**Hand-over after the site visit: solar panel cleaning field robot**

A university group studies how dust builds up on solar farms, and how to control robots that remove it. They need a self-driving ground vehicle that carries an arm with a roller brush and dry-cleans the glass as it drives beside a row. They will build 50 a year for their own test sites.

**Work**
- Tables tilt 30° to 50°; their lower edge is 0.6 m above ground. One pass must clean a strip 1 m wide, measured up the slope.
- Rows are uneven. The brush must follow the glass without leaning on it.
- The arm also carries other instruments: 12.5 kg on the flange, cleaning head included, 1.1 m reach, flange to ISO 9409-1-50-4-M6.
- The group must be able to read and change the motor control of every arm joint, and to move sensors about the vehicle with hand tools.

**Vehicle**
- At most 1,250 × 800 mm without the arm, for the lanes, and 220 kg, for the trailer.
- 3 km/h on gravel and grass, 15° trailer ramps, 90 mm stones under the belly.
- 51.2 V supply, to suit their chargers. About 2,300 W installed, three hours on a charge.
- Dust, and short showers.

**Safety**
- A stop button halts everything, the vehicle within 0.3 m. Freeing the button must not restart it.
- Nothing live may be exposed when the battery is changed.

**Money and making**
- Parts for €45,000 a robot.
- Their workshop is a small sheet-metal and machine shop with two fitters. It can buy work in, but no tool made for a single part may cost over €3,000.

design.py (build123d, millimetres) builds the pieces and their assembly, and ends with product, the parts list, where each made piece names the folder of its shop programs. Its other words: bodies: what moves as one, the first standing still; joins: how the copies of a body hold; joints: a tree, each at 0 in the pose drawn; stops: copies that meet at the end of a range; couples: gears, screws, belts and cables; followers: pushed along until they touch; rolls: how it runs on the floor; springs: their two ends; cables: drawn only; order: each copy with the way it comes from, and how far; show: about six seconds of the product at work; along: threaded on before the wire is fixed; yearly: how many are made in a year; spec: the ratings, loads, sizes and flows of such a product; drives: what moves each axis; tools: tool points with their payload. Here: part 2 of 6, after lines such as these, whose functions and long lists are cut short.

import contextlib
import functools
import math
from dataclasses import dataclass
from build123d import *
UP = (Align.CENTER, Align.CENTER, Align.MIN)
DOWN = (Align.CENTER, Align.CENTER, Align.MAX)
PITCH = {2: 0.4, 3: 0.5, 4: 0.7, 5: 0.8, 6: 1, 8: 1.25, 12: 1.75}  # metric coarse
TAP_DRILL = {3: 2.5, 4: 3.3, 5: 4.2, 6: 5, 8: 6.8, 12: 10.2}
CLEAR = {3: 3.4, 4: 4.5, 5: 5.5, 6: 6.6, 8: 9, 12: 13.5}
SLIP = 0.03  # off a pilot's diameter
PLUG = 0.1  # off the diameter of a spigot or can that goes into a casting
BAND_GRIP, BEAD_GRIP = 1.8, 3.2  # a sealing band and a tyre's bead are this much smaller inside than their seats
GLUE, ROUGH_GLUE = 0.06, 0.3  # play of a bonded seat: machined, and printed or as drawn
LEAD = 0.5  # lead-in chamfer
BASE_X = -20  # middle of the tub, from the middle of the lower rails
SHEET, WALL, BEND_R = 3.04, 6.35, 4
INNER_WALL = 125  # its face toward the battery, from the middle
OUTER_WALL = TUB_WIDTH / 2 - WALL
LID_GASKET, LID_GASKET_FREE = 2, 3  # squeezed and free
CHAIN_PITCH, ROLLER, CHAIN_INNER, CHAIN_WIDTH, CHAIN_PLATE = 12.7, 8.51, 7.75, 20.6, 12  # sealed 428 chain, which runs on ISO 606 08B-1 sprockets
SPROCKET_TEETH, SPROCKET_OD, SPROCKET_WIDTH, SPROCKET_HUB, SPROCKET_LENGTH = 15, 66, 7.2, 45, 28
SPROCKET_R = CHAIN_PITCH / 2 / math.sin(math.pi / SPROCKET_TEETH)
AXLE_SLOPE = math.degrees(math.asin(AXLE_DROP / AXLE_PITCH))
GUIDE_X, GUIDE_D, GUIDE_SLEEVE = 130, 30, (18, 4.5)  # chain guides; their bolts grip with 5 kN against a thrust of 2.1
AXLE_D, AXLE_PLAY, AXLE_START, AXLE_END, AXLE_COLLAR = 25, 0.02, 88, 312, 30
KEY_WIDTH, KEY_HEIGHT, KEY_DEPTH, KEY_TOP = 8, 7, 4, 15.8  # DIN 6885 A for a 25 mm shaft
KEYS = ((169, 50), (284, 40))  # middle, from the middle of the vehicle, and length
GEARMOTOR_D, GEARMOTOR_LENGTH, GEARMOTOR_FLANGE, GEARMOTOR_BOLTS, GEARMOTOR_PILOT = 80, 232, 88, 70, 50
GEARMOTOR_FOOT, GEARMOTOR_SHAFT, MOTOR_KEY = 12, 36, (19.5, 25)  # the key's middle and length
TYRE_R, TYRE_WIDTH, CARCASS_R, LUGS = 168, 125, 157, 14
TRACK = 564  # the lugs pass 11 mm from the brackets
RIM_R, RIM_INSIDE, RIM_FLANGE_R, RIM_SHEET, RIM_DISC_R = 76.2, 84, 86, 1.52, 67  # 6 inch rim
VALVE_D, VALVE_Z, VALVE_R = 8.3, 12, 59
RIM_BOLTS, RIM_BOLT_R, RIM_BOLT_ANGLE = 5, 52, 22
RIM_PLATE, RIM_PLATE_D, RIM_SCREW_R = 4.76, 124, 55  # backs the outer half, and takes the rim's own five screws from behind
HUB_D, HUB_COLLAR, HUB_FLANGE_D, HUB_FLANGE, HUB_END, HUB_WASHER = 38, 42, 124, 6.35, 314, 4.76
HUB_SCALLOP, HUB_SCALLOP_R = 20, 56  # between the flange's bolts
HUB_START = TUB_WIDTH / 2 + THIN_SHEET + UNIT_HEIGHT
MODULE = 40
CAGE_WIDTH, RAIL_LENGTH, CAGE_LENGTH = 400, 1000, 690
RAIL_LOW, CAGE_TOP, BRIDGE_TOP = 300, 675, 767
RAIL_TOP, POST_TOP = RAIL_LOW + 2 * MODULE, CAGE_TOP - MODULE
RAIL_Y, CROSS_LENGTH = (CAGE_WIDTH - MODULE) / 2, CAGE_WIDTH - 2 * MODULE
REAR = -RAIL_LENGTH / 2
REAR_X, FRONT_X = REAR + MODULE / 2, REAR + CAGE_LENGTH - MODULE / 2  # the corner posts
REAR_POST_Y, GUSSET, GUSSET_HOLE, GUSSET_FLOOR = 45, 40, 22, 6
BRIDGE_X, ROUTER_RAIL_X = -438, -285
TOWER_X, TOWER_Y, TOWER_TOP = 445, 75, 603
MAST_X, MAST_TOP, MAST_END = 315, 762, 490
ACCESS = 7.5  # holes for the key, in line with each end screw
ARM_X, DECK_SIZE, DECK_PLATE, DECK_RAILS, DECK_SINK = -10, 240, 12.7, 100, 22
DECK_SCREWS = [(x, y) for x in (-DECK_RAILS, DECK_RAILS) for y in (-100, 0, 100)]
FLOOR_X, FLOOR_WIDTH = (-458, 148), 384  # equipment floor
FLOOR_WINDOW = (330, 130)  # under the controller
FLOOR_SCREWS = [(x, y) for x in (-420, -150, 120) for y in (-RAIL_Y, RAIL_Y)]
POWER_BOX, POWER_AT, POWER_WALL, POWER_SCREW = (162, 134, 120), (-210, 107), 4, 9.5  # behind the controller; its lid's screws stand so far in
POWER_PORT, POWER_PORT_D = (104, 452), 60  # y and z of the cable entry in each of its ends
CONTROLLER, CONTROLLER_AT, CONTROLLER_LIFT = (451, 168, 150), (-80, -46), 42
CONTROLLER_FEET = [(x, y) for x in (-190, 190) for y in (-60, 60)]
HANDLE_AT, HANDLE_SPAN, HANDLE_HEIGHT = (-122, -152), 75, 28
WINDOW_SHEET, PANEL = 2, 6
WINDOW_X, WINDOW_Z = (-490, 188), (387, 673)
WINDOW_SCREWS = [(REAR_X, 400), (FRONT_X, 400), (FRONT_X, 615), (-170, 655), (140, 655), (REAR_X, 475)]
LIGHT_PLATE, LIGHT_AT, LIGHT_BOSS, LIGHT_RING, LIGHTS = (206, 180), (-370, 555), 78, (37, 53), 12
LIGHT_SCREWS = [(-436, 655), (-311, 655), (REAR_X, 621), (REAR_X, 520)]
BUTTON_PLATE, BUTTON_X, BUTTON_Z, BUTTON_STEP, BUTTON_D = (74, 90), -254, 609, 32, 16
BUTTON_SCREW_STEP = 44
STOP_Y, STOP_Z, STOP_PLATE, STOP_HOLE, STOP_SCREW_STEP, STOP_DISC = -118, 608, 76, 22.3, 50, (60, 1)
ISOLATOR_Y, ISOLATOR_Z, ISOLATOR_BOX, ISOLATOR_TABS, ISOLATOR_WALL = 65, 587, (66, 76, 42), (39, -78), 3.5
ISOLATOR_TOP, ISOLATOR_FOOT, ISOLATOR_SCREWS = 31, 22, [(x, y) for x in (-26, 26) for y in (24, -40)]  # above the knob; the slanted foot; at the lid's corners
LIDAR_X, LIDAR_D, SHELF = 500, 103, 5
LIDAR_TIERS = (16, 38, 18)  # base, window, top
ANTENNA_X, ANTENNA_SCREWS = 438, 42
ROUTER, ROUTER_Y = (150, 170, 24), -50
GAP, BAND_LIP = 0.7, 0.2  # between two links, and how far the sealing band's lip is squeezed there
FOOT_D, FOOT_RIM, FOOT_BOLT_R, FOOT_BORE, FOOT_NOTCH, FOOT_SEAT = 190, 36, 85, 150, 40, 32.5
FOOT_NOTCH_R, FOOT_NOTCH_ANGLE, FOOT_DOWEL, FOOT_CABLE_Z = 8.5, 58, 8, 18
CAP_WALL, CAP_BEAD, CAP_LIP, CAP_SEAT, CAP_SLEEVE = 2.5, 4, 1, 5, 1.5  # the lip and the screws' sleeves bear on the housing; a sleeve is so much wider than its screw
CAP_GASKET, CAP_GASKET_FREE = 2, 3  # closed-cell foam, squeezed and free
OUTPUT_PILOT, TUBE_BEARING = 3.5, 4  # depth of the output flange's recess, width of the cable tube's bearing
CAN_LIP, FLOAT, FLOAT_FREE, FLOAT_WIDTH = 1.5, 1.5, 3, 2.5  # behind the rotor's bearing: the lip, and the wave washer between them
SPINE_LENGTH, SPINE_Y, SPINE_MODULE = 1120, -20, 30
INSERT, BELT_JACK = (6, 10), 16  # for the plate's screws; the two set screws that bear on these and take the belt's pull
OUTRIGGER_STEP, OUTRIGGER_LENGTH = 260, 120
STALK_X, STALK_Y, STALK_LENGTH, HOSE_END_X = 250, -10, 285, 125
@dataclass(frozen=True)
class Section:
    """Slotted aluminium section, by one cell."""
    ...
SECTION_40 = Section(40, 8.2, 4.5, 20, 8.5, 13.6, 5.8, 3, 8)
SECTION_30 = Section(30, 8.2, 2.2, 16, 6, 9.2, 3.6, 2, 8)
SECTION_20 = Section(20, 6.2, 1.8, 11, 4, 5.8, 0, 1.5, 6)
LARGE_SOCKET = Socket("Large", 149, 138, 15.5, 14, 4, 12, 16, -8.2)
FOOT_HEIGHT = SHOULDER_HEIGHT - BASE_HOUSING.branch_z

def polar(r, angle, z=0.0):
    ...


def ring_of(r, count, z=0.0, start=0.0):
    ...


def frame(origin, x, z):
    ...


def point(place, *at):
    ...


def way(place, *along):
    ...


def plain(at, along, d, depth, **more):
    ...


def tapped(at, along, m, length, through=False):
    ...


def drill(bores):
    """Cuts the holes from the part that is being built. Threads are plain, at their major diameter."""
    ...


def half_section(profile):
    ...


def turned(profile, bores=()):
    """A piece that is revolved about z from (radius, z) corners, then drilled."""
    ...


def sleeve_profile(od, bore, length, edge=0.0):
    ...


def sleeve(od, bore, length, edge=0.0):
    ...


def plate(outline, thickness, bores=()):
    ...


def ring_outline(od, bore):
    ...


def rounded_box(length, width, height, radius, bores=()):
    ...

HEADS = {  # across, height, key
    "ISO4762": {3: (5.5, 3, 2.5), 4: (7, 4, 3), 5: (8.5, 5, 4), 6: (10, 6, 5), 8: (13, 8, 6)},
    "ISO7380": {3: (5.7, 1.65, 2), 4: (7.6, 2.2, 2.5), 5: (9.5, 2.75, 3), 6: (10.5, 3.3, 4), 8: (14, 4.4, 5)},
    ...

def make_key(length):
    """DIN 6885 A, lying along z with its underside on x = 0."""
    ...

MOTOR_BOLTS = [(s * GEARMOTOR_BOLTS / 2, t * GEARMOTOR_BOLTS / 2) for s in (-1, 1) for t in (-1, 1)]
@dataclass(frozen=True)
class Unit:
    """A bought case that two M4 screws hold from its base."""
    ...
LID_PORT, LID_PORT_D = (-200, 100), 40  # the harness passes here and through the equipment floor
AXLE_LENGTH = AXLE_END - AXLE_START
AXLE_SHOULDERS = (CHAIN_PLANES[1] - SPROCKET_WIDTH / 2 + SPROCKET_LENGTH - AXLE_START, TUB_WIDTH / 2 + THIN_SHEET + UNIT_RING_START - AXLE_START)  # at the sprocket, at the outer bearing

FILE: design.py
def axle_profile(stock=0.0):
    """The wheel's bolt clamps hub and bearing ring against the collar"""
    r, collar, (low, high) = (AXLE_D - AXLE_PLAY) / 2 + stock, AXLE_COLLAR / 2, AXLE_SHOULDERS
    return [(0, 0), (r - 1, 0), (r, 1), (r, low), (collar - LEAD, low), (collar, low + LEAD), (collar, high - LEAD), (collar - LEAD, high), (r, high), (r, AXLE_LENGTH - 1), (r - 1, AXLE_LENGTH), (0, AXLE_LENGTH)]


AXLE_TAP = tapped((0, 0, AXLE_LENGTH), (0, 0, -1), 8, 20)


def make_axle():
    with BuildPart() as axle:
        add(turned(axle_profile(), [AXLE_TAP]))
        for middle, length in KEYS:
            with Locations((AXLE_D / 2 - KEY_DEPTH, 0, middle - AXLE_START)):
                add(make_key(length), mode=Mode.SUBTRACT)
    return axle.part


SPROCKET_GRUB = tapped((SPROCKET_HUB / 2, 0, 14), (-1, 0, 0), 6, SPROCKET_HUB / 2 - KEY_TOP + 1, True)


def make_sprocket():
    """A tooth gap and the keyway point along +x; the hub points along +z."""
    with BuildPart() as sprocket:
        with BuildSketch(Plane.XY.offset(-SPROCKET_WIDTH / 2)):
            Circle(SPROCKET_OD / 2)
            with PolarLocations(SPROCKET_R, SPROCKET_TEETH):
                Circle(ROLLER / 2 + 0.1, mode=Mode.SUBTRACT)
                Polygon((-2, -3.85), (4, -6.6), (4, 6.6), (-2, 3.85), align=None, mode=Mode.SUBTRACT)
        extrude(amount=SPROCKET_WIDTH)
        with Locations((0, 0, -SPROCKET_WIDTH / 2)):
            Cylinder(SPROCKET_HUB / 2, SPROCKET_LENGTH, align=UP)
        Hole(AXLE_D / 2)
        Box(KEY_TOP, KEY_WIDTH, 4 * SPROCKET_LENGTH, align=(Align.MIN, Align.CENTER, Align.CENTER), mode=Mode.SUBTRACT)
        drill([SPROCKET_GRUB])
    return sprocket.part


def make_chain(links):
    """Round one sprocket at the origin, with a roller upright above it once the chain slopes, and another along +x."""
    run, wrap = (links - SPROCKET_TEETH) / 2, SPROCKET_TEETH / 2
    centres, rollers = run * CHAIN_PITCH, []
    for k in range(links):
        turn, along = divmod((k - AXLE_SLOPE * SPROCKET_TEETH / 360) % links, run + wrap)
        at = Vector(along * CHAIN_PITCH, SPROCKET_R) if along < run else Vector(centres, 0) + polar(SPROCKET_R, 90 - (along - run) * 360 / SPROCKET_TEETH)
        rollers.append(Vector(centres, 0) - at if turn else at)
    with BuildPart() as chain:
        for side in (-1, 1):
            with BuildSketch(Plane.XY.offset(side * CHAIN_INNER / 2)):
                with Locations((centres / 2, 0)):
                    SlotCenterToCenter(centres, 2 * SPROCKET_R + CHAIN_PLATE)
                    SlotCenterToCenter(centres, 2 * SPROCKET_R - CHAIN_PLATE, mode=Mode.SUBTRACT)
            extrude(amount=side * (CHAIN_WIDTH - CHAIN_INNER) / 2)
        with Locations(*rollers):
            Cylinder(ROLLER / 2, CHAIN_INNER)
    return chain.part


CHAIN_BAY = OUTER_WALL - INNER_WALL - WALL
GUIDE_PROFILE = sleeve_profile(GUIDE_D, GUIDE_SLEEVE[0] + 0.5, CHAIN_BAY - 1, 1)


def make_chain_guide():
    return turned(GUIDE_PROFILE)


def make_guide_sleeve():
    """The guide's bolt clamps the walls against it, and the guide rolls on it."""
    return sleeve(GUIDE_SLEEVE[0], GUIDE_SLEEVE[0] - 2 * GUIDE_SLEEVE[1], CHAIN_BAY)


def make_gearmotor_case():
    """Planetary gear, brushless motor, brake and encoder in line, below the flange's face at z = 0."""
    r, end = GEARMOTOR_D / 2, -GEARMOTOR_LENGTH
    with BuildPart() as case:
        add(turned([(0, end), (r - 8, end), (r - 6, end + 22), (r - 2, end + 22), (r - 2, end + 58), (r, end + 58), (r, -84), (r - 3, -82), (r - 3, -74), (r, -72), (r, 0),
                    (GEARMOTOR_PILOT / 2, 0), (GEARMOTOR_PILOT / 2, 4), (AXLE_D / 2 + 0.1, 4), (AXLE_D / 2 + 0.1, -30), (0, -30)]))
        with BuildSketch():
            RectangleRounded(GEARMOTOR_FLANGE, GEARMOTOR_FLANGE, 8)
            Circle(r - 1, mode=Mode.SUBTRACT)
            with Locations(*MOTOR_BOLTS):
                Circle(CLEAR[8] / 2, mode=Mode.SUBTRACT)
        extrude(amount=-GEARMOTOR_FOOT)
    return case.part


def make_gearmotor_shaft():
    with BuildPart() as shaft:
        with Locations((0, 0, -29.9)):
            Cylinder((AXLE_D - AXLE_PLAY) / 2, GEARMOTOR_SHAFT + 29.9, align=UP)
        with Locations((AXLE_D / 2 - KEY_DEPTH, 0, MOTOR_KEY[0])):
            add(make_key(MOTOR_KEY[1]), mode=Mode.SUBTRACT)
    return shaft.part


HUB_FACE = TRACK / 2 - RIM_SHEET - HUB_START  # the rim bears here
HUB_LENGTH = HUB_END - HUB_START
HUB_PROFILE = [(AXLE_D / 2 + LEAD, 0), (16.5, 0), (HUB_COLLAR / 2, 4.5), (HUB_COLLAR / 2, HUB_FACE - HUB_FLANGE), (HUB_D / 2, HUB_FACE - HUB_FLANGE), (HUB_D / 2, HUB_LENGTH - 1), (HUB_D / 2 - 1, HUB_LENGTH),
               (AXLE_D / 2 + LEAD, HUB_LENGTH), (AXLE_D / 2, HUB_LENGTH - LEAD), (AXLE_D / 2, LEAD)]
HUB_HOLES = [tapped(p, (0, 0, -1), 8, HUB_FLANGE, True) for p in ring_of(RIM_BOLT_R, RIM_BOLTS, HUB_FLANGE, RIM_BOLT_ANGLE)]


def make_wheel_hub():
    with BuildPart() as hub:
        add(turned(HUB_PROFILE))
        Box(KEY_TOP, KEY_WIDTH, HUB_LENGTH, align=(Align.MIN, Align.CENTER, Align.MIN), mode=Mode.SUBTRACT)
    return hub.part


def hub_flange_outline():
    with BuildSketch() as flange:
        add(ring_outline(HUB_FLANGE_D, HUB_D + 0.4))
        with PolarLocations(HUB_SCALLOP_R, RIM_BOLTS, RIM_BOLT_ANGLE + 180 / RIM_BOLTS):
            Circle(HUB_SCALLOP, mode=Mode.SUBTRACT)
        fillet([v for v in flange.vertices() if abs(Vector(v).length - HUB_FLANGE_D / 2) < 0.01], 3)
    return flange.sketch


def make_hub_flange():
    return plate(hub_flange_outline(), HUB_FLANGE, HUB_HOLES)


def hub_washer_outline():
    return ring_outline(HUB_D - 2, CLEAR[8])


def make_hub_washer():
    return plate(hub_washer_outline(), HUB_WASHER)


RIM_BORE = HUB_D + 0.5  # pilots on the hub, whose flange is welded on the other side
RIM_LINE = [(RIM_BORE / 2, RIM_SHEET / 2), (RIM_DISC_R, RIM_SHEET / 2), (RIM_DISC_R + 2, 18), (RIM_R - RIM_SHEET / 2, 25),
            (RIM_R - RIM_SHEET / 2, RIM_INSIDE / 2 + RIM_SHEET / 2), (RIM_FLANGE_R - 2, RIM_INSIDE / 2 + RIM_SHEET / 2), (RIM_FLANGE_R + 1, RIM_INSIDE / 2 + 5)]
RIM_HOLES = [plain(p, (0, 0, -1), CLEAR[8], RIM_SHEET) for p in ring_of(RIM_BOLT_R, RIM_BOLTS, RIM_SHEET)]
VALVE_ANGLE = 180 / RIM_BOLTS
RIM_SCREWS = ring_of(RIM_SCREW_R, RIM_BOLTS, 0, VALVE_ANGLE)
RIM_HOLES += [plain(p, (0, 0, 1), CLEAR[6], RIM_SHEET) for p in RIM_SCREWS]
RIM_PLATE_TAPS = [tapped(p, (0, 0, 1), 6, RIM_PLATE, True) for p in RIM_SCREWS]
RIM_HOLES += [plain(polar(RIM_DISC_R + 3, VALVE_ANGLE, VALVE_Z), polar(-1, VALVE_ANGLE), VALVE_D, 4)]


def rim_middle():
    with BuildLine() as line:
        FilletPolyline(*RIM_LINE, radius=4)
    return line.line


def make_rim_half():
    with BuildPart() as rim:
        with BuildSketch(Plane.XZ):
            trace(rim_middle().edges(), line_width=RIM_SHEET)
        revolve(axis=Axis.Z)
        drill(RIM_HOLES)
    return rim.part


def rim_plate_outline():
    with BuildSketch() as disc:
        add(ring_outline(RIM_PLATE_D, RIM_BORE))
        with PolarLocations(RIM_BOLT_R, RIM_BOLTS):
            Circle(CLEAR[8] / 2, mode=Mode.SUBTRACT)
    return disc.sketch


def make_rim_plate():
    return plate(rim_plate_outline(), RIM_PLATE, RIM_PLATE_TAPS)


def make_tyre_valve():
    """The bent valve with its cap, about the wheel's axis."""
    with BuildPart() as valve:
        with Locations(Location((VALVE_R - 5, 0, VALVE_Z), (0, 90, 0))):
            Cylinder(VALVE_D / 2 + 0.25, RIM_DISC_R + 10 - VALVE_R, align=UP)
        with Locations((VALVE_R, 0, VALVE_Z)):
            add(turned([(0, 0), (3.2, 0), (3.2, 16), (4.5, 16), (4.5, 25), (3.5, 26), (0, 26)]))
    return valve.part


def tyre_section(crown, shoulder, bulge):
    """Half of the tyre's section, from bead to bead."""
    bead, seat = RIM_INSIDE / 2, RIM_R - BEAD_GRIP / 2
    side = [(RIM_FLANGE_R + 2, bead), (100, bulge - 7), (120, bulge), shoulder]
    with BuildSketch(Plane.XZ) as section:
        with BuildLine():
            for s in (-1, 1):
                Polyline((seat, 0), (seat, s * (bead - 5)), (RIM_R + 3, s * bead), (RIM_FLANGE_R + 2, s * bead))
                Spline(*[(r, s * z) for r, z in side])
            ThreePointArc((shoulder[0], -shoulder[1]), (crown, 0), shoulder)
        make_face()
    return section.sketch


TYRE_RIBS = ((96, 50.5), (126, 60.5))  # moulded round each side wall: radius, across
LUG_ROWS = ((-6, 10, TYRE_R - 0.1, 151), (14, 3.5, TYRE_R - 0.1, 150), (38, -3, TYRE_R - 3, 145), (58, -6, 159, 133), (TYRE_WIDTH / 2 + 0.5, -6.5, 148, 131))  # across, round, top and root radius


def make_tyre():
    """13 x 5.00-6 with chevron lugs, about z; the chevrons point toward +y at +x."""
    half = TYRE_WIDTH / 2
    with BuildPart() as lug:
        for z, angle, top, root in LUG_ROWS:
            with BuildSketch(Plane.XY.offset(z).rotated((0, 0, angle))):
                Polygon((root, -11.5), (top, -7), (top, 7), (root, 11.5), align=None)
        loft(ruled=True)
    with BuildPart() as tyre:
        revolve(tyre_section(CARCASS_R, (147, half - 10), half - 1.5), Axis.Z)
        with PolarLocations(0, LUGS):
            add([lug.part, lug.part.mirror(Plane.XY).rotate(Axis.Z, 180 / LUGS)])
        with BuildSketch(Plane.XZ):
            with Locations(*[(r, s * z) for r, z in TYRE_RIBS for s in (-1, 1)]):
                Circle(2)
        revolve(axis=Axis.Z)
        air = [(RIM_R - 3, 30), (88, 32), (102, 47), (120, 53), (135, 42), (CARCASS_R - 12, 18)]
        revolve(half_section([(r, -z) for r, z in air] + air[::-1]), Axis.Z, mode=Mode.SUBTRACT)
    return tyre.part


# ================================================================ cage
@functools.cache
def slotted_section(s, cells):
    """One cell wide along x, and so many cells along y."""
    half, knee = s.module / 2, s.floor + (s.cavity - s.floor_width) / 2
    slot = [(s.slot / 2, half + 1), (s.slot / 2, half - s.lip), (s.cavity / 2, half - s.lip), (s.cavity / 2, knee), (s.floor_width / 2, s.floor)]
    middles = [(0, (k - (cells - 1) / 2) * s.module) for k in range(cells)]
    with BuildSketch() as section:
        RectangleRounded(s.module, cells * s.module, s.radius)
        slots = [Location(m, a) for m in middles for a in (90, -90)] + [Location(middles[-1], 0), Location(middles[0], 180)]
        with Locations(*slots):
            Polygon(*slot, *[(-x, y) for x, y in reversed(slot)], align=None, mode=Mode.SUBTRACT)
        with Locations(*middles):
            Circle(TAP_DRILL[s.thread] / 2, mode=Mode.SUBTRACT)
        if s.void:
            inset = s.cavity + 4 + s.void
            with GridLocations(inset, inset + (cells - 1) * s.module, 2, 2):
                RectangleRounded(s.void, s.void, 1, mode=Mode.SUBTRACT)
        if cells == 2:
            side = half - s.cavity / 2 - 2
            quarter = [(half - 2.2, side), (s.floor_width / 2 + half - s.floor - side, side), (s.floor_width / 2, half - s.floor)]
            upper = quarter + [(-x, y) for x, y in reversed(quarter)]
            Polygon(*upper, *[(-x, -y) for x, y in upper], align=None, mode=Mode.SUBTRACT)
    return section.sketch


@dataclass(frozen=True)
class Bar:
    """A sawn length of section along z. ends: at which ends the cores are tapped; across_x, across_y: where holes for the key cross it."""
    name: str
    section: Section
    cells: int
    length: float
    ends: tuple = ()
    across_x: tuple = ()
    across_y: tuple = ()

    cores = property(lambda b: [(k - (b.cells - 1) / 2) * b.section.module for k in range(b.cells)])

    @property
    def taps(self):
        return [tapped((0, y, end * self.length), (0, 0, 1 - 2 * end), self.section.thread, 20) for end in self.ends for y in self.cores]

    @property
    def holes(self):
        m = self.section.module
        return ([plain((m / 2, y, z), (-1, 0, 0), ACCESS, m) for z in self.across_x for y in self.cores]
                + [plain((0, self.cells * m / 2, z), (0, -1, 0), ACCESS, self.cells * m) for z in self.across_y] + self.taps)


def from_rear(*places):
    return tuple(x - REAR for x in places)


BOTH = (0, 1)
TOP_CROSS_X = (REAR_X, ROUTER_RAIL_X, ARM_X - DECK_RAILS, ARM_X + DECK_RAILS, FRONT_X)
MAST_REAR = MAST_X - MODULE
LONG_RAIL = Bar("Long rail", SECTION_40, 2, RAIL_LENGTH, (), from_rear(REAR_X, FRONT_X, TOWER_X), from_rear(REAR_X, FRONT_X))
LOW_CROSS_RAIL = Bar("Low cross rail", SECTION_40, 2, CROSS_LENGTH, BOTH, (), (CROSS_LENGTH / 2 - TOWER_Y, CROSS_LENGTH / 2 + TOWER_Y))
CORNER_POST = Bar("Corner post", SECTION_40, 1, POST_TOP - RAIL_TOP, BOTH)
REAR_POST = Bar("Rear post", SECTION_40, 2, POST_TOP - RAIL_TOP)
TOP_RAIL = Bar("Top rail", SECTION_40, 1, CAGE_LENGTH, (), from_rear(*TOP_CROSS_X), from_rear(REAR_X, BRIDGE_X, BRIDGE_X + MODULE, FRONT_X))
CROSS_RAIL = Bar("Cross rail", SECTION_40, 1, CROSS_LENGTH, BOTH)
BRIDGE_POST = Bar("Bridge post", SECTION_40, 2, BRIDGE_TOP - CAGE_TOP, (0,), (BRIDGE_TOP - CAGE_TOP - MODULE / 2,))
TOWER_POST = Bar("Tower post", SECTION_40, 1, TOWER_TOP - MODULE - RAIL_TOP, BOTH)
TOWER_BEAM = Bar("Tower beam", SECTION_40, 1, 2 * TOWER_Y + MODULE, (), (TOWER_Y + MODULE / 2,), (MODULE / 2, 2 * TOWER_Y + MODULE / 2))
MAST_FOOT = Bar("Mast foot", SECTION_40, 1, TOWER_X - MODULE / 2 - MAST_REAR, (1,), (), (MODULE / 2, 1.5 * MODULE))
MAST_POST = Bar("Mast post", SECTION_40, 2, MAST_TOP - MODULE - TOWER_TOP, BOTH)
MAST_BEAM = Bar("Mast beam", SECTION_40, 1, MAST_END - MAST_REAR, (1,), (), (MODULE / 2, 1.5 * MODULE))
SPINE_START = SPINE_Y - SPINE_LENGTH / 2
OUTRIGGERS = (SPINE_Y - OUTRIGGER_STEP, SPINE_Y + OUTRIGGER_STEP)
SPINE = Bar("Spine", SECTION_30, 2, SPINE_LENGTH, (), (), tuple(y - SPINE_START for y in (*OUTRIGGERS, STALK_Y)))
CROSS_ARM = Bar("Cross arm", SECTION_30, 1, STALK_X - 1.5 * SPINE_MODULE, BOTH)
STALK = Bar("Camera stalk", SECTION_30, 1, STALK_LENGTH, (1,), (SPINE_MODULE / 2,))
OUTRIGGER = Bar("Outrigger", SECTION_20, 1, OUTRIGGER_LENGTH, (0,))
BARS = [LONG_RAIL, LOW_CROSS_RAIL, CORNER_POST, REAR_POST, TOP_RAIL, CROSS_RAIL, BRIDGE_POST, TOWER_POST, TOWER_BEAM, MAST_FOOT, MAST_POST, MAST_BEAM, SPINE, CROSS_ARM, STALK, OUTRIGGER]


def make_bar(bar):
    return plate(slotted_section(bar.section, bar.cells), bar.length, bar.holes)


def make_gusset():
    """Sits in the corner at the origin, its legs along x and z."""
    with BuildPart() as gusset:
        with BuildSketch(Plane.XZ):
            Polygon((0, 0), (GUSSET, 0), (GUSSET, 3), (3, GUSSET), (0, GUSSET), align=None)
        extrude(amount=MODULE / 2 - 1, both=True)
        for at, along in (((GUSSET_HOLE, 0, 0), Vector(0, 0, 1)), ((0, 0, GUSSET_HOLE), Vector(1, 0, 0))):
            drill([plain(at, along, CLEAR[6], GUSSET), plain(Vector(at) + along * GUSSET_FLOOR, along, 11.5, GUSSET)])
    return gusset.part


FOOT_BOLTS = ring_of(FOOT_BOLT_R, 4, 0, 45)
FOOT_DOWELS = ring_of(FOOT_BOLT_R, 2, 0, 20)
DECK_HOLES = ([tapped(p + Vector(0, 0, DECK_PLATE), (0, 0, -1), 8, DECK_PLATE, True) for p in FOOT_BOLTS]
              + [plain(p + Vector(0, 0, DECK_PLATE), (0, 0, -1), FOOT_DOWEL, DECK_PLATE, ream=True) for p in FOOT_DOWELS]
              + [plain((x, y, DECK_PLATE), (0, 0, -1), CLEAR[8], DECK_PLATE, sink=DECK_SINK) for x, y in DECK_SCREWS])


def deck_outline():
    with BuildSketch() as deck:
        RectangleRounded(DECK_SIZE, DECK_SIZE, 4)
    return deck.sketch


def make_deck_plate():
    return plate(deck_outline(), DECK_PLATE, DECK_HOLES)


FLOOR_UNITS = [
    Unit("Network switch", "industrial Ethernet switch, 8 ports, four of them powered, 24 V 20 W", (50, 104, 126), (-428, -62), "black paint", 600),
    Unit("Navigation computer", "fanless computer with inertial unit and CAN, 24 V 60 W, with sealed plugs, IP67", (64, 200, 190), (-354, -20), "black anodised aluminium", 2600, 14),
    Unit("Converter 24 V", "DC converter 48 V to 24 V 15 A, with six fused outputs, potted, with sealed plugs, IP67", (130, 60, 70), (-25, 110), "aluminium", 900, 5),
    Unit("Converter 12 V", "DC converter 48 V to 12 V 8 A, short-circuit proof, potted, with sealed plugs, IP67", (90, 60, 60), (95, 110), "aluminium", 450, 5),
    Unit("Brush driver", "brushless motor driver 24 V 12 A with enable input, potted, with sealed plugs, IP67", (90, 56, 40), (-340, 130), "black anodised aluminium", 250, 5)]
BOX_UNITS = [  # their terminals are open, so they stand in the power box
    Unit("Fuse block", "fuse block 58 V 100 A, with feed-through stud, return bar and fuses of 20, 15 and 5 A", (100, 32, 45), (POWER_AT[0], 60.5), "black plastic", 160),
    Unit("Safety relay", "safety relay, two channels, 24 V, with monitored reset, feedback loop, five instant and two delayed contacts", (100, 45, 110), (POWER_AT[0], 147), "yellow plastic", 280)]
FLOOR_PORT = (BASE_X + LID_PORT[0], LID_PORT[1])
HANDLE_FEET = [Vector(s * HANDLE_SPAN / 2, 0) for s in (-1, 1)]


def floor_outline():
    with BuildSketch() as floor:
        with Locations((sum(FLOOR_X) / 2, 0)):
            RectangleRounded(FLOOR_X[1] - FLOOR_X[0], FLOOR_WIDTH, 3)
        with Locations(*FLOOR_SCREWS, *[Vector(CONTROLLER_AT) + Vector(p) for p in CONTROLLER_FEET]):
            Circle(CLEAR[5] / 2, mode=Mode.SUBTRACT)
        with Locations(*[Vector(u.at) + p for u in FLOOR_UNITS + BOX_UNITS for p in u.feet], *[Vector(HANDLE_AT) + p for p in HANDLE_FEET]):
            Circle(CLEAR[4] / 2, mode=Mode.SUBTRACT)
        with Locations(FLOOR_PORT):
            Circle(LID_PORT_D / 2 + 5, mode=Mode.SUBTRACT)
        with Locations(CONTROLLER_AT):
            RectangleRounded(*FLOOR_WINDOW, 20, mode=Mode.SUBTRACT)
    return floor.sketch


def make_equipment_floor():
    return plate(floor_outline(), SHEET)


POWER_SCREWS = [Vector(s * (POWER_BOX[0] / 2 - POWER_SCREW), t * (POWER_BOX[1] / 2 - POWER_SCREW)) for s in (-1, 1) for t in (-1, 1)]
POWER_TOP = POWER_BOX[2] + LID_GASKET
POWER_ENTRIES = [frame((x, POWER_PORT[0] - POWER_AT[1], POWER_PORT[1] - RAIL_TOP - SHEET), (0, 1, 0), (1, 0, 0)) for x in (-POWER_BOX[0] / 2, POWER_BOX[0] / 2 - POWER_WALL)]


def power_outline(inset):
    with BuildSketch() as outline:
        RectangleRounded(POWER_BOX[0] - 2 * inset, POWER_BOX[1] - 2 * inset, POWER_SCREW - inset)
    return outline.sketch


def make_power_box():
    """Shuts fuse block and safety relay off from rain and dust. Its corner columns stop the lid once the gasket is squeezed"""
    column = POWER_SCREW - POWER_WALL
    with BuildPart() as box:
        extrude(power_outline(0), amount=POWER_BOX[2])
        with BuildSketch(Plane.XY.offset(SHEET)):
            add(power_outline(POWER_WALL))
            with GridLocations(*POWER_BOX[:2], 2, 2):
                RectangleRounded(2 * (POWER_SCREW + column), 2 * (POWER_SCREW + column), column, mode=Mode.SUBTRACT)
        extrude(amount=POWER_BOX[2], mode=Mode.SUBTRACT)
        with Locations(*POWER_SCREWS):
            Cylinder(column - 0.3, POWER_TOP, align=UP)
        drill([plain(p + Vector(0, 0, POWER_TOP), (0, 0, -1), INSERT[0], INSERT[1] + 1) for p in POWER_SCREWS]
              + [plain(at.position, way(at), POWER_PORT_D, POWER_WALL) for at in POWER_ENTRIES] + [plain(Vector(FLOOR_PORT) - Vector(POWER_AT), (0, 0, 1), LID_PORT_D, SHEET)]
              + [plain(Vector(u.at) + p - Vector(POWER_AT), (0, 0, 1), CLEAR[4], SHEET) for u in BOX_UNITS for p in u.feet])
    return box.part


def power_box_lid_outline():
    with BuildSketch() as lid:
        add(power_outline(0))
        with Locations(*POWER_SCREWS):
            Circle(CLEAR[5] / 2, mode=Mode.SUBTRACT)
    return lid.sketch


def make_power_box_lid():
    return plate(power_box_lid_outline(), SHEET)


def power_box_gasket_outline():
    with BuildSketch() as gasket:
        add(power_outline(0))
        add(power_outline(POWER_WALL), mode=Mode.SUBTRACT)
    return gasket.sketch


def make_power_box_gasket():
    return plate(power_box_gasket_outline(), LID_GASKET_FREE)


HANDLE_HOLES = [tapped(p, (0, 0, 1), 4, 8) for p in HANDLE_FEET]


def make_bow_handle():
    with BuildPart() as handle:
        with BuildLine(Plane.XZ):
            FilletPolyline((-HANDLE_SPAN / 2, 0), (-HANDLE_SPAN / 2, HANDLE_HEIGHT), (HANDLE_SPAN / 2, HANDLE_HEIGHT), (HANDLE_SPAN / 2, 0), radius=10)
        with BuildSketch(Plane.XY.shift_origin(HANDLE_FEET[0])):
            Circle(3)
        sweep()
        drill(HANDLE_HOLES)
    return handle.part


CONTROLLER_HOLES = [tapped((x, y, 0), (0, 0, 1), 5, 12) for x, y in CONTROLLER_FEET]
TERMINAL_Z = 40
TERMINALS = (("safety", 34, 106, "yellow plastic"), ("signal", 142, 48, "grey plastic"), ("analogue", 192, 16, "green plastic"))  # from x, length
SWITCH_TERMINAL = (-22, -16, 16)  # on top of the network switch: x, y and width


def make_controller():
    length, width, height = CONTROLLER
    with BuildPart() as case:
        Box(length, width, height, align=UP)
        chamfer(case.edges().filter_by(Axis.X), 2)
        with Locations((length / 2, -25, height / 2)):  # fan grille
            with GridLocations(0, 9, 1, 9):
                Box(4, 5, 90, mode=Mode.SUBTRACT)
        drill(CONTROLLER_HOLES)
    return case.part


def make_terminal_block(length):
    """Its back lies on y = 0."""
    with BuildPart() as block:
        Box(length, 10, 32, align=(Align.MIN, Align.MAX, Align.MIN))
        with Locations(*[(x + 4, -10, z) for x in range(0, int(length) - 6, 16) for z in (9, 23)]):
            Box(5, 8, 6, align=(Align.MIN, Align.CENTER, Align.CENTER), mode=Mode.SUBTRACT)
    return block.part


LIGHT_PLATE_END, BUTTON_PLATE_END = REAR + LIGHT_PLATE[0], BUTTON_X + BUTTON_PLATE[0] / 2


def window_outline(notched):
    """x along the vehicle, y up, both from the lower rear corner. On the right side it runs round the control plates."""
    (x0, x1), (z0, z1) = WINDOW_X, WINDOW_Z
    light, button = CAGE_TOP - LIGHT_PLATE[1] - 2, CAGE_TOP - BUTTON_PLATE[1] - 2
    corner = [(BUTTON_PLATE_END + 2, z1), (BUTTON_PLATE_END + 2, button), (LIGHT_PLATE_END + 2, button), (LIGHT_PLATE_END + 2, light), (x0, light)] if notched else [(x0, z1)]
    with BuildSketch() as window:
        Polygon((x0, z0), (x1, z0), (x1, z1), *corner, align=None)
        fillet(window.vertices(), 3)
        with Locations(*WINDOW_SCREWS):
            Circle(CLEAR[5] / 2, mode=Mode.SUBTRACT)
    return window.sketch.moved(Pos(-x0, -z0))


def make_right_window():
    return plate(window_outline(True), WINDOW_SHEET)


def make_left_window():
    return plate(window_outline(False), WINDOW_SHEET)


LIGHT_FACE, LIGHT_GROOVE = PANEL + 4, 4

def make_light_plate():
    """The origin is the middle of the ring of lights, on the plate's back."""
    with BuildPart() as panel:
        with BuildSketch():
            with Locations((REAR - LIGHT_AT[0], CAGE_TOP - LIGHT_AT[1])):
                RectangleRounded(*LIGHT_PLATE, 8, align=(Align.MIN, Align.MAX))
        extrude(amount=PANEL)
        chamfer(panel.faces().sort_by(Axis.Z)[-1].edges(), 1)
        add(turned([(0, 1), (LIGHT_BOSS / 2, 1), (LIGHT_BOSS / 2, PANEL), (LIGHT_BOSS / 2 - 3, LIGHT_FACE), (0, LIGHT_FACE)]))
        with Locations((0, 0, LIGHT_FACE - LIGHT_GROOVE)):
            add(sleeve(LIGHT_RING[1] + 1, LIGHT_RING[0] - 1, LIGHT_GROOVE), mode=Mode.SUBTRACT)
        drill([plain((x - LIGHT_AT[0], z - LIGHT_AT[1], 0), (0, 0, 1), CLEAR[5], PANEL) for x, z in LIGHT_SCREWS]
              + [plain(p, (0, 0, 1), 3.2, LIGHT_FACE) for p in ring_of(31.5, 4, 0, 45)] + [plain((0, -sum(LIGHT_RING) / 4, 0), (0, 0, 1), 5, LIGHT_FACE)])
    return panel.part


def make_lights():
    with BuildPart() as lights:
        add(sleeve(sum(LIGHT_RING) / 2 + 0.6, sum(LIGHT_RING) / 2 - 0.6, 0.2))
        with PolarLocations(sum(LIGHT_RING) / 4, LIGHTS):
            Box(5, 5, 1.8, align=UP)
    return lights.part


def make_button_plate():
    """The origin lies between the two buttons, on the plate's back."""
    top = CAGE_TOP - BUTTON_Z
    with BuildPart() as panel:
        with BuildSketch():
            with Locations((0, top)):
                RectangleRounded(*BUTTON_PLATE, 7, align=(Align.CENTER, Align.MAX))
        extrude(amount=PANEL)
        chamfer(panel.faces().sort_by(Axis.Z)[-1].edges(), 1)
        drill([plain((s * step / 2, y, 0), (0, 0, 1), d, PANEL) for s in (-1, 1) for step, y, d in ((BUTTON_STEP, 0, BUTTON_D + 0.3), (BUTTON_SCREW_STEP, top - MODULE / 2, CLEAR[5]))])
    return panel.part


def make_switch_body(neck, behind, collar, height, stem):
    """The collar seats on z = 0, the threaded neck goes through the panel."""
    return turned([(0, -behind), (neck / 2, -behind), (neck / 2, 0), (collar / 2, 0), (collar / 2, height - 1), (collar / 2 - 1, height), (stem / 2, height), (stem / 2, -2), (0, -2)])


def make_push_button():
    r = BUTTON_D / 2
    return turned([(0, -28), (r, -28), (r, 0), (r + 2, 0), (r + 2, 1.5), (r + 1, 2.5), (6.1, 2.5), (6.1, 0), (7, 0), (7, -2), (0, -2)])


def make_button_lens():
    return turned([(0, -2), (6.9, -2), (6.9, 0), (6, 0), (6, 2.5), (0, 2.5)])


def make_panel_nut(neck):
    with BuildPart() as nut:
        with BuildSketch():
            RegularPolygon(0.6 * neck, 6, major_radius=False)
        extrude(amount=-3.5)
        Hole(neck / 2)
    return nut.part


def make_mushroom_head():
    with BuildPart() as head:
        add(turned([(0, -2), (8, -2), (8, 14), (19, 16), (20, 18), (20, 29), (17, 32.5), (9, 34), (0, 34)]))
        with Locations((0, 0, 24)):
            with PolarLocations(20.5, 12):  # grips, to twist it free
                Cylinder(1.6, 12, mode=Mode.SUBTRACT)
    return head.part


def make_isolator_knob():
    return turned([(0, -2), (8, -2), (8, 5), (23, 5), (23, 14), (21, 15), (21, 27), (18, 30), (14, 30), (14, 29), (0, 29)])


STOP_SEAT = 4  # the plate is this thin under the button's nut


def make_stop_plate():
    """The origin is the button's middle, on the plate's back."""
    top = CAGE_TOP - STOP_Z
    with BuildPart() as panel:
        with BuildSketch() as outline:
            Circle(STOP_PLATE / 2)
            Rectangle(STOP_PLATE, top, align=(Align.CENTER, Align.MIN))
            fillet(outline.vertices().group_by(Axis.Y)[-1], 7)
        extrude(amount=PANEL)
        chamfer(panel.faces().sort_by(Axis.Z)[-1].edges(), 1)
        drill([plain((0, 0, 0), (0, 0, 1), STOP_HOLE, PANEL), plain((0, 0, 0), (0, 0, 1), 46, PANEL - STOP_SEAT)]
              + [plain((s * STOP_SCREW_STEP / 2, top - MODULE / 2, 0), (0, 0, 1), CLEAR[5], PANEL) for s in (-1, 1)])
    return panel.part


ISOLATOR_SEAM = ISOLATOR_BOX[2] - ISOLATOR_WALL
ISOLATOR_PORTS = [plain((x, ISOLATOR_TOP - ISOLATOR_BOX[1] - ISOLATOR_FOOT, 12), (0, 1, 0), 10, 6) for x in (-16, 16)]


def isolator_body(inset):
    """The origin lies on the post, behind the knob."""
    width, height, depth = ISOLATOR_BOX
    top, knee, foot = ISOLATOR_TOP - inset, ISOLATOR_TOP - height + inset / 2, ISOLATOR_TOP - height - ISOLATOR_FOOT + inset
    with BuildPart() as block:
        with BuildSketch(Plane.YZ):
            Polygon((top, inset), (top, depth - inset), (knee, depth - inset), (foot, depth / 2 - inset / 2), (foot, inset), align=None)
        extrude(amount=width / 2 - inset, both=True)
        if not inset:
            chamfer([e for e in block.edges() if e.center().Z > 1], 2.5)
    return block.part


def make_isolator_box():
    """Closed toward the post. The leads leave through its foot, and four columns stop the lid once the gasket is squeezed."""
    with BuildPart() as box:
        add(isolator_body(0))
        with BuildSketch():
            with Locations((0, sum(ISOLATOR_TABS) / 2)):
                SlotCenterToCenter(ISOLATOR_TABS[0] - ISOLATOR_TABS[1], 16, rotation=90)
        extrude(amount=PANEL)
        add(isolator_body(ISOLATOR_WALL), mode=Mode.SUBTRACT)
        split(bisect_by=Plane.XY.offset(ISOLATOR_SEAM - LID_GASKET), keep=Keep.BOTTOM)
        with Locations(*ISOLATOR_SCREWS):
            Cylinder(4.5, ISOLATOR_SEAM - LID_GASKET, align=UP)
            Cylinder(3.3, ISOLATOR_SEAM, align=UP)
        drill([plain((0, y, 0), (0, 0, 1), CLEAR[5], PANEL) for y in ISOLATOR_TABS] + [plain((x, y, ISOLATOR_SEAM), (0, 0, -1), 2.8, 11) for x, y in ISOLATOR_SCREWS] + ISOLATOR_PORTS)
    return box.part


def make_isolator_lid():
    """Carries the switch."""
    with BuildPart() as lid:
        add(isolator_body(0))
        split(bisect_by=Plane.XY.offset(ISOLATOR_SEAM), keep=Keep.TOP)
        drill([plain((x, y, ISOLATOR_SEAM), (0, 0, 1), 3.9, ISOLATOR_WALL) for x, y in ISOLATOR_SCREWS] + [plain((0, 0, ISOLATOR_SEAM), (0, 0, 1), STOP_HOLE, ISOLATOR_WALL)])
    return lid.part


def isolator_gasket_outline():
    width, height = ISOLATOR_BOX[0], ISOLATOR_BOX[1] + ISOLATOR_WALL
    with BuildSketch() as gasket:
        with Locations((0, ISOLATOR_TOP - height / 2)):
            RectangleRounded(width, height, 4.5)
            Rectangle(width - 2 * ISOLATOR_WALL, height - 2 * ISOLATOR_WALL, mode=Mode.SUBTRACT)
    return gasket.sketch


def make_isolator_gasket():
    return plate(isolator_gasket_outline(), LID_GASKET_FREE)


def make_isolator_grommet():
    r = ISOLATOR_PORTS[0].d / 2 + 0.25
    return turned([(3.5, -ISOLATOR_WALL - 1), (r, -ISOLATOR_WALL - 1), (r, 0), (r + 1, 0), (r + 1, 2), (3.5, 2)])


SHELF_SCREWS = (-65, 65)
LIDAR_OFFSET = LIDAR_X - TOWER_X - MODULE / 2
LIDAR_HOLE = tapped((0, 0, 0), (0, 0, 1), 6, 8)


def make_lidar_shelf():
    """The origin is the middle of the tower beam's top front edge."""
    with BuildPart() as shelf:
        with BuildSketch(Plane.YZ):
            with Locations((0, SHELF)):
                RectangleRounded(2 * TOWER_Y + 30, MODULE + SHELF, 4, align=(Align.CENTER, Align.MAX))
        extrude(amount=PANEL)
        with BuildSketch():
            with Locations((LIDAR_OFFSET, 0)):
                Circle(LIDAR_D / 2 - 6)
            Rectangle(MODULE, LIDAR_D - 12, align=(Align.CENTER, Align.CENTER))
        extrude(amount=SHELF)
        with BuildSketch(Plane.XZ):
            Polygon((1, 1), (1, -MODULE + 4), (PANEL, -MODULE + 4), (LIDAR_OFFSET + 30, 1), align=None)
        rib = extrude(amount=2.5, both=True, mode=Mode.PRIVATE)
        with Locations((0, -24, 0), (0, 24, 0)):
            add(rib)
        drill([plain((0, y, -MODULE / 2), (1, 0, 0), CLEAR[5], PANEL) for y in SHELF_SCREWS] + [plain((LIDAR_OFFSET, 0, 0), (0, 0, 1), CLEAR[6], SHELF)])
    return shelf.part


def make_lidar_base():
    return turned(sleeve_profile(LIDAR_D, 0, LIDAR_TIERS[0], 1), [LIDAR_HOLE])


def make_antenna():
    with BuildPart() as antenna:
        add(turned([(0, 0), (51, 0), (51, 4), (35, 4), (33, 7), (33, 15), (35, 16), (35, 24), (31, 28), (18, 29), (0, 29)]))
        drill([plain(p, (0, 0, 1), CLEAR[5], 4) for p in ring_of(ANTENNA_SCREWS, 2)])
    return antenna.part


DEPTH_CAMERA, DEPTH_CAMERA_SCREWS, CRADLE = (124, 29, 26), 95, 10
DEPTH_CAMERA_HOLES = [tapped((s * DEPTH_CAMERA_SCREWS / 2, 0, 0), (0, 0, 1), 4, 8) for s in (-1, 1)]
USB_X, USB_SHELL, USB_GRIP, USB_WAY = 31, (8.3, 2.5, 6.5), (12, 6.5, 22), (16, 10)  # USB Type-C plug in the camera's back, and its way through the cradle


def make_depth_camera():
    with BuildPart() as camera:
        add(rounded_box(*DEPTH_CAMERA, 12, DEPTH_CAMERA_HOLES))
        drill([plain((x, 0, DEPTH_CAMERA[2]), (0, 0, -1), d, 1) for x, d in ((-47, 12), (-12, 9), (14, 12), (47, 12))])
        with Locations((USB_X, 0, 0)):
            add(rounded_box(*USB_SHELL, 1.2), mode=Mode.SUBTRACT)
    return camera.part


def make_usb_plug():
    """Its grip seats on z = 0."""
    with BuildPart() as plug:
        add(rounded_box(*USB_SHELL, 1.2))
        with Locations((0, 0, -USB_GRIP[2])):
            add(rounded_box(*USB_GRIP, 2.5))
    return plug.part


def make_camera_cradle():
    """On the end of the mast's beam; it hoods the depth camera."""
    with BuildPart() as cradle:
        add(rounded_box(DEPTH_CAMERA[0] + 8, MODULE, CRADLE + DEPTH_CAMERA[2], 6))
        with Locations((0, 0, CRADLE)):
            add(rounded_box(DEPTH_CAMERA[0] + 1, DEPTH_CAMERA[1] + 1, MODULE, 12), mode=Mode.SUBTRACT)
        with Locations((USB_X, 0, 0)):
            add(rounded_box(*USB_WAY, CRADLE, 2), mode=Mode.SUBTRACT)
        drill([plain((0, 0, 0), (0, 0, 1), CLEAR[8], CRADLE), plain((0, 0, CRADLE - 5), (0, 0, 1), 15, 5)]
              + [plain(h.at, h.along, CLEAR[4], CRADLE) for h in DEPTH_CAMERA_HOLES])
    return cradle.part


ROUTER_EARS = (ROUTER_RAIL_X - REAR_X) / 2


def make_router():
    """With its three stub aerials, and an ear at each end."""
    length, width, height = ROUTER
    with BuildPart() as router:
        add(rounded_box(length, width, height, 10))
        chamfer(router.faces().sort_by(Axis.Z)[-1].edges(), 3)
        add(rounded_box(2 * ROUTER_EARS + 20, 40, 2, 5))
        with Locations(*[(length / 2 - 12, y, height) for y in (-55, 0, 52)]):
            Cone(5.5, 4, 90, align=UP)
        drill([plain(p, (0, 0, 1), CLEAR[5], 2) for p in ring_of(ROUTER_EARS, 2)])
    return router.part


def make_bridge_clip():
    """Gathers the antenna's leads under the bridge. Its back lies on the rail's face at z = 0, with the screw at the origin."""
    with BuildPart() as clip:
        with BuildSketch(Plane.YZ):
            Polygon((20, 0), (20, PANEL), (-36, PANEL), (-36, -30), (-20, -30), (-20, -26), (-31, -26), (-31, 0), align=None)
        extrude(amount=15, both=True)
        chamfer(clip.edges().filter_by(Axis.X), 1)
        drill([plain((0, 0, 0), (0, 0, 1), CLEAR[5], PANEL)])
    return clip.part


INTERFACE_BOX, INTERFACE_X, INTERFACE_EAR = (46, 52, 58), 340, 35


def make_interface_box():
    """The lidar's junction box, hung by one ear."""
    with BuildPart() as box:
        add(rounded_box(*INTERFACE_BOX, 3))
        with Locations((INTERFACE_BOX[0] / 2, 0, 0)):
            add(rounded_box(44, 24, 2, 5))
        drill([plain((INTERFACE_EAR, 0, 0), (0, 0, 1), CLEAR[5], 2)])
    return box.part


# ================================================================ arm
def socket_screws(s):
    """The countersunk holes round a socket."""
    return [plain(polar(s.rebate / 2, a, s.screw_z), polar(-1, a), CLEAR[s.screw], (s.rebate - s.bore) / 2 + 0.5, sink=HEADS["ISO10642"][s.screw][0] + 0.4)
            for a in (360 * (k + 0.5) / s.screws for k in range(s.screws))]


def spigot_taps(s):
    return [tapped(h.at + h.along * (s.rebate - s.bore) / 2, h.along, s.screw, s.length - (s.rebate - s.bore) / 2 + 2 * PITCH[s.screw]) for h in socket_screws(s)]


def socket_bore(s):
    """From the mouth to the shoulder, as (radius, z)."""
    return [(s.bore / 2 + LEAD, -GAP), (s.bore / 2, -GAP - LEAD), (s.bore / 2, -s.depth)]


def cut_socket(s, place):
    bore = turned([(0, -GAP), *socket_bore(s), (0, -s.depth)])
    rebate = Pos(0, 0, -s.band) * sleeve(s.d + 10, s.rebate, s.band)
    add([place * bore, place * rebate], mode=Mode.SUBTRACT)
    drill([h.moved(place) for h in socket_screws(s)])


def band_profile(s):
    """The band's lip presses on the end of the next piece."""
    free = (s.rebate - BAND_GRIP) / 2
    return [(free, -s.band), (s.d / 2 + 0.2, -s.band), (s.d / 2 + 0.2, BAND_LIP), (s.rebate / 2, BAND_LIP), (s.rebate / 2, -GAP), (free, -GAP)]


def make_band(s):
    return turned(band_profile(s))


FOOT_SOCKET = Pos(0, 0, FOOT_HEIGHT)
FOOT_PROFILE = [(FOOT_BORE / 2 + 1, 0), (FOOT_D / 2 - 1, 0), (FOOT_D / 2, 1), (FOOT_D / 2, FOOT_RIM), (LARGE_SOCKET.d / 2, FOOT_HEIGHT - LARGE_SOCKET.band - 1), (LARGE_SOCKET.d / 2, FOOT_HEIGHT - LARGE_SOCKET.band),
                (LARGE_SOCKET.rebate / 2, FOOT_HEIGHT - LARGE_SOCKET.band), (LARGE_SOCKET.rebate / 2, FOOT_HEIGHT - GAP), *[(r, z + FOOT_HEIGHT) for r, z in socket_bore(LARGE_SOCKET)],
                (LARGE_SOCKET.bore / 2 - 4, FOOT_HEIGHT - LARGE_SOCKET.depth), (LARGE_SOCKET.bore / 2 - 4, FOOT_HEIGHT - 22), (FOOT_BORE / 2 - 4, FOOT_NOTCH + 10), (FOOT_BORE / 2, FOOT_SEAT - 4), (FOOT_BORE / 2, 1)]
FOOT_BOLT_HOLES = [plain(p + Vector(0, 0, FOOT_SEAT), (0, 0, -1), CLEAR[8], FOOT_SEAT) for p in FOOT_BOLTS]
FOOT_COUNTERBORES = [plain(p + Vector(0, 0, FOOT_NOTCH), (0, 0, -1), 13.5, FOOT_NOTCH - FOOT_SEAT, through=False) for p in FOOT_BOLTS]
FOOT_PORT = plain((0, -FOOT_D / 2, FOOT_CABLE_Z), (0, 1, 0), 14, (FOOT_D - FOOT_BORE) / 2 + 1)
FOOT_DOWEL_HOLES = [plain(FOOT_DOWELS[0], (0, 0, 1), FOOT_DOWEL, 12, ream=True, through=False), plain(FOOT_DOWELS[1], (0, 0, 1), FOOT_DOWEL + 0.3, 12, through=False, pointed=True)]  # one places, one clocks
FOOT_SIDE_HOLES = [h.moved(FOOT_SOCKET) for h in socket_screws(LARGE_SOCKET)] + FOOT_DOWEL_HOLES + [FOOT_PORT]


def make_foot_grommet():
    r = FOOT_PORT.d / 2 + 0.25
    return turned([(5, -FOOT_PORT.depth), (r, -FOOT_PORT.depth), (r, 0), (r + 2, 0), (r + 2, 3), (r - 0.5, 8), (5, 8)])


def foot_notch():
    """The V-shaped clearance over one bolt, on the +x axis."""
    tip = FOOT_BOLT_R - FOOT_NOTCH_R / math.sin(math.radians(FOOT_NOTCH_ANGLE))
    with BuildSketch() as notch:
        Polygon((tip, 0), Vector(tip, 0) + polar(50, -FOOT_NOTCH_ANGLE), Vector(tip, 0) + polar(50, FOOT_NOTCH_ANGLE), align=None)
        fillet(notch.vertices().sort_by(Axis.X)[0], FOOT_NOTCH_R)
    return notch.sketch


def make_arm_foot():
    with BuildPart() as foot:
        add(turned(FOOT_PROFILE))
        with BuildSketch(Plane.XY.offset(FOOT_NOTCH)):
            with PolarLocations(0, 4, start_angle=45):
                add(foot_notch())
        extrude(amount=FOOT_HEIGHT, mode=Mode.SUBTRACT)
        drill(FOOT_BOLT_HOLES + FOOT_COUNTERBORES + FOOT_SIDE_HOLES)
    return foot.part


def rim_frame(j, top):
    """The slanted plane on which the cap sits."""
    return Pos(0, 0, top - j.cap[0]) * Rot(0, -j.cap[1], 0)


def cap_screws(j):
    """Where the cap's screws stand on that plane."""
    _, slant, screw, count, start = j.cap
    return [Vector(p.X / math.cos(math.radians(slant)), p.Y) for p in ring_of(j.d / 2 - screw - 2.5, count, 0, start)]


def branch_frame(h):
    return frame((h.branch, 0, h.branch_z), (0, 0, 1), (1, 0, 0))


def housing_skin(h, stock=0.0):
    """Barrel and branch with their blend, running past all three ends by stock."""
    j = h.joint
    with BuildPart() as skin:
        with Locations(Location((0, 0, -40), (0, 0, 180))):
            Cylinder(j.d / 2, h.top + 80, align=UP)
        with Locations(Location((0, 0, h.branch_z), (0, 90, 0))):
            Cylinder(min(h.socket.d, j.d - 1.5) / 2, h.branch - GAP + stock, align=UP)
        fillet([e for e in skin.edges() if e.geom_type == GeomType.BSPLINE], h.blend)
        split(bisect_by=Plane.XY.offset(-stock), keep=Keep.TOP)
        split(bisect_by=Plane(rim_frame(j, h.top)).offset(stock), keep=Keep.BOTTOM)
    return skin.part


def housing_room(h, past=20.0):
    """What the core leaves: a ring stays for the reducer's screws, and a boss for each screw of the cap."""
    j = h.joint
    ring, inside = j.can / 2 - 2, j.d / 2 - j.wall
    with BuildPart() as branch:
        with Locations(Location((0, 0, h.branch_z), (0, 90, 0))):
            Cylinder(h.socket.bore / 2 - 2, h.branch + past, align=UP)
        with Locations(Rot(0, 0, 180)):
            Cylinder(j.d / 2 + 1.5, j.ring_top, align=UP, mode=Mode.SUBTRACT)
    with BuildPart() as room:
        with Locations(Rot(0, 0, 180)):
            add(turned([(0, -past), (ring, -past), (ring, j.ring_top - 2), (inside, j.ring_top - 2 + inside - ring), (inside, h.top + past), (0, h.top + past)]))
        add(branch.part)
        boss, length = j.cap[2] + 1.2, 3.5 * j.cap[2]
        with Locations(*[point(rim_frame(j, h.top), p) for p in cap_screws(j)]):
            add(turned([(0, -length - 2), (boss - 2, -length - 2), (boss, -length), (boss, 5), (0, 5)]), mode=Mode.SUBTRACT)
    return room.part


def housing_seat(j):
    """The bored end that takes the motor can and hides the reducer's flange, as (radius, z)."""
    seat = j.seat + j.can_flange
    return [(j.reducer.od / 2 + 0.3, 0), (j.reducer.od / 2 + 0.3, seat), (j.can / 2 + LEAD, seat), (j.can / 2, seat + LEAD), (j.can / 2, j.ring_top + 2)]


def flange_screws(j, z=0.0):
    return ring_of(j.reducer.pcd / 2, 12, z, 15)


def seat_taps(j):
    return [tapped(p, (0, 0, 1), j.reducer.screw, j.screws[0] - j.reducer.flange - j.can_flange + 1) for p in flange_screws(j, j.seat + j.can_flange)]


def rim_taps(h):
    return [tapped(p, (0, 0, -1), h.joint.cap[2], 2 * h.joint.cap[2] + 0.5).moved(rim_frame(h.joint, h.top)) for p in cap_screws(h.joint)]


def make_housing(h):
    j = h.joint
    with BuildPart() as housing:
        add(housing_skin(h))
        add(housing_room(h), mode=Mode.SUBTRACT)
        with Locations(Rot(0, 0, 180)):
            add(turned([(0, 0), *housing_seat(j), (0, j.ring_top + 2)]), mode=Mode.SUBTRACT)
        cut_socket(h.socket, branch_frame(h))
        drill(seat_taps(j) + rim_taps(h))
    return housing.part


def make_cap(j):
    """The origin is the middle of its flat top. The gasket lies in a rebate, behind the lip. On the deep side the screws lean out through the wall, and sit in open notches."""
    rim, r, screw = rim_frame(j, 0), j.d / 2, j.cap[2]
    boss, head = 2 * (screw + 1.3), HEADS["ISO4762"][screw][0] + 0.6

    def notches(width, z):
        with BuildSketch(Plane(rim).offset(z)) as open_sides:
            with Locations(*[Location(p, math.degrees(math.atan2(p.Y, p.X))) for p in cap_screws(j) if p.X < -r / 2]):
                Rectangle(2 * width, width, align=(Align.MIN, Align.CENTER))
        return open_sides.sketch

    def dome(inset):
        with BuildPart() as body:
            with Locations((0, 0, -inset)):
                Cone(r - inset + 0.3, r - inset - 1.5, 2.5 * j.cap[0], align=DOWN)
            fillet(body.edges().sort_by(Axis.Z)[-1], 0.06 * j.d + 1 - inset)
        return body.part

    with BuildPart() as bead:
        Cylinder(r + 1, 6 * j.cap[0])
        Hole(r - j.wall - 0.2)
        split(bisect_by=Plane(rim).offset(CAP_BEAD), keep=Keep.BOTTOM)
    with BuildPart() as room:
        add(dome(CAP_WALL))
        with Locations(*[rim * Pos(p) for p in cap_screws(j)]):
            Cylinder(boss / 2, 6 * j.cap[0], mode=Mode.SUBTRACT)
        extrude(notches(boss, 0), amount=3 * j.cap[0], both=True, mode=Mode.SUBTRACT)
    with BuildPart() as cap:
        add(dome(0))
        add(room.part, mode=Mode.SUBTRACT)
        add(bead.part)
        split(bisect_by=Plane(rim), keep=Keep.TOP)
        with BuildSketch(Plane(rim)):
            add(rim_outline(j, CAP_LIP))
        extrude(amount=CAP_GASKET, mode=Mode.SUBTRACT)
        drill([plain(p + Vector(0, 0, z), (0, 0, 1), d, 3 * j.cap[0]).moved(rim) for p in cap_screws(j) for z, d in ((0, screw + CAP_SLEEVE), (CAP_SEAT, head))])
        extrude(notches(head, CAP_SEAT), amount=3 * j.cap[0], mode=Mode.SUBTRACT)
    return cap.part


def make_cap_sleeve(screw):
    """Takes the screw's preload, so that the nylon bears only the gasket's push"""
    return sleeve(screw + CAP_SLEEVE, screw + 0.3, CAP_SEAT)


def rim_outline(j, inset):
    """The slanted rim, so far inside its edge."""
    with BuildSketch() as outline:
        SlotCenterToCenter(j.d / math.cos(math.radians(j.cap[1])) - j.d, j.d - 2 * inset)
    return outline.sketch


def cap_gasket_outline(j):
    with BuildSketch() as gasket:
        add(rim_outline(j, CAP_LIP + 0.1))
        add(rim_outline(j, j.wall + 0.2), mode=Mode.SUBTRACT)
        with Locations(*cap_screws(j)):
            Circle(j.cap[2] + 1.3)
            Circle((j.cap[2] + CAP_SLEEVE) / 2, mode=Mode.SUBTRACT)
    return gasket.sketch


def make_cap_gasket(j):
    return plate(cap_gasket_outline(j), CAP_GASKET_FREE)


def make_reducer_case(j):
    """The flange seats on z = 0; the motor's side is +z."""
    g, face = j.reducer, OUTPUT_PILOT + LEAD - j.reducer.out_z
    return turned([(g.out_d / 2 + 0.45, face), (g.body / 2 - 0.8, face), (g.body / 2, face + 0.8), (g.body / 2, -g.flange), (g.od / 2, -g.flange), (g.od / 2, 0), (g.body / 2 - 0.01, 0),
                   (g.body / 2 - 0.01, g.depth - 0.8), (g.body / 2 - 0.8, g.depth), (g.shaft / 2 + 0.45, g.depth), (g.shaft / 2 + 0.45, -2), (g.out_d / 2 + 0.45, -2)],
                  [plain(p, (0, 0, -1), g.screw + 0.5, g.flange) for p in flange_screws(j)])


def output_taps(g):
    return [tapped(p, (0, 0, 1), g.out_screw, 1.5 * g.out_screw) for p in ring_of(g.out_pcd / 2, 12, -g.out_z)]


def input_taps(j):
    return [tapped(p, (0, 0, -1), j.reducer.in_screw, 4.5, True) for p in ring_of(j.reducer.in_pcd / 2, 6, j.input_end)]


def make_reducer_output(j):
    g = j.reducer
    return turned([(g.shaft / 2 + 0.45, -g.out_z), (g.out_d / 2 - LEAD, -g.out_z), (g.out_d / 2, LEAD - g.out_z), (g.out_d / 2, -2.3), (g.shaft / 2 + 0.45, -2.3)], output_taps(g))


def make_reducer_input(j):
    g = j.reducer
    return turned([(g.bore / 2, -g.out_z - 1), (g.shaft / 2, -g.out_z - 1), (g.shaft / 2, g.depth + 0.4), (g.in_d / 2, g.depth + 0.4), (g.in_d / 2, j.input_end), (g.bore / 2, j.input_end)], input_taps(j))


def make_stator(m):
    with BuildPart() as stack:
        add(sleeve(m.od, m.gap_d, m.stack))
        with PolarLocations(m.gap_d / 2, 18):  # slot mouths
            Box(2.4, 1.2, m.stack, align=UP, mode=Mode.SUBTRACT)
    return stack.part


def make_end_winding(m):
    with BuildPart() as coils:
        add(sleeve(m.od - 4.6, m.gap_d + 2.6, (m.length - m.stack) / 2, 1))
        with Locations((0, 0, 1.5)):
            with PolarLocations((m.od + m.gap_d) / 4, 18):
                Box(m.od - m.gap_d - 6, 1, m.length, align=UP, mode=Mode.SUBTRACT)
    return coils.part


def make_rotor(m):
    with BuildPart() as rotor:
        add(sleeve(m.gap_d - 1.2, m.bore, m.stack + 4))
        with PolarLocations(m.gap_d / 2 - 0.6, 20):  # between the magnets
            Box(4, 0.5, m.stack + 4, align=UP, mode=Mode.SUBTRACT)
    return rotor.part


def can_profile(j):
    """Holds reducer, stator and rear bearing in line. The reducer alone places the rotor lengthwise: the bearing's outer ring slides in its greased seat"""
    g, m, (_, race, _, _) = j.reducer, j.motor, j.bearing
    fit, seat, step = (j.can - PLUG) / 2, (race + SLIP) / 2, g.depth + 4
    back = min(fit, m.od / 2 + 5)
    waist = [(fit, step), (back, step + fit - back)] if back < fit else []
    return [(g.body / 2 + LEAD, 0), (g.od / 2 - 0.3, 0), (g.od / 2 - 0.3, j.can_flange), (fit, j.can_flange), *waist, (back, j.rear - 1), (back - 1, j.rear),
            (seat - FLOAT_WIDTH - 0.5, j.rear), (seat - FLOAT_WIDTH - 0.5, j.rear - CAN_LIP), (seat, j.rear - CAN_LIP), (seat, j.floor_z + LEAD), (seat + LEAD, j.floor_z), (m.od / 2 - 1.2, j.floor_z),
            (m.od / 2 - 1.2, j.stack_z + m.stack), ((m.od + GLUE) / 2, j.stack_z + m.stack), ((m.od + GLUE) / 2, g.depth + 1 + LEAD), ((m.od + GLUE) / 2 + LEAD, g.depth + 1), (g.body / 2, g.depth + 1), (g.body / 2, LEAD)]


LEAD_BUSH = (5, 3.2, 5)  # outside, bore, length
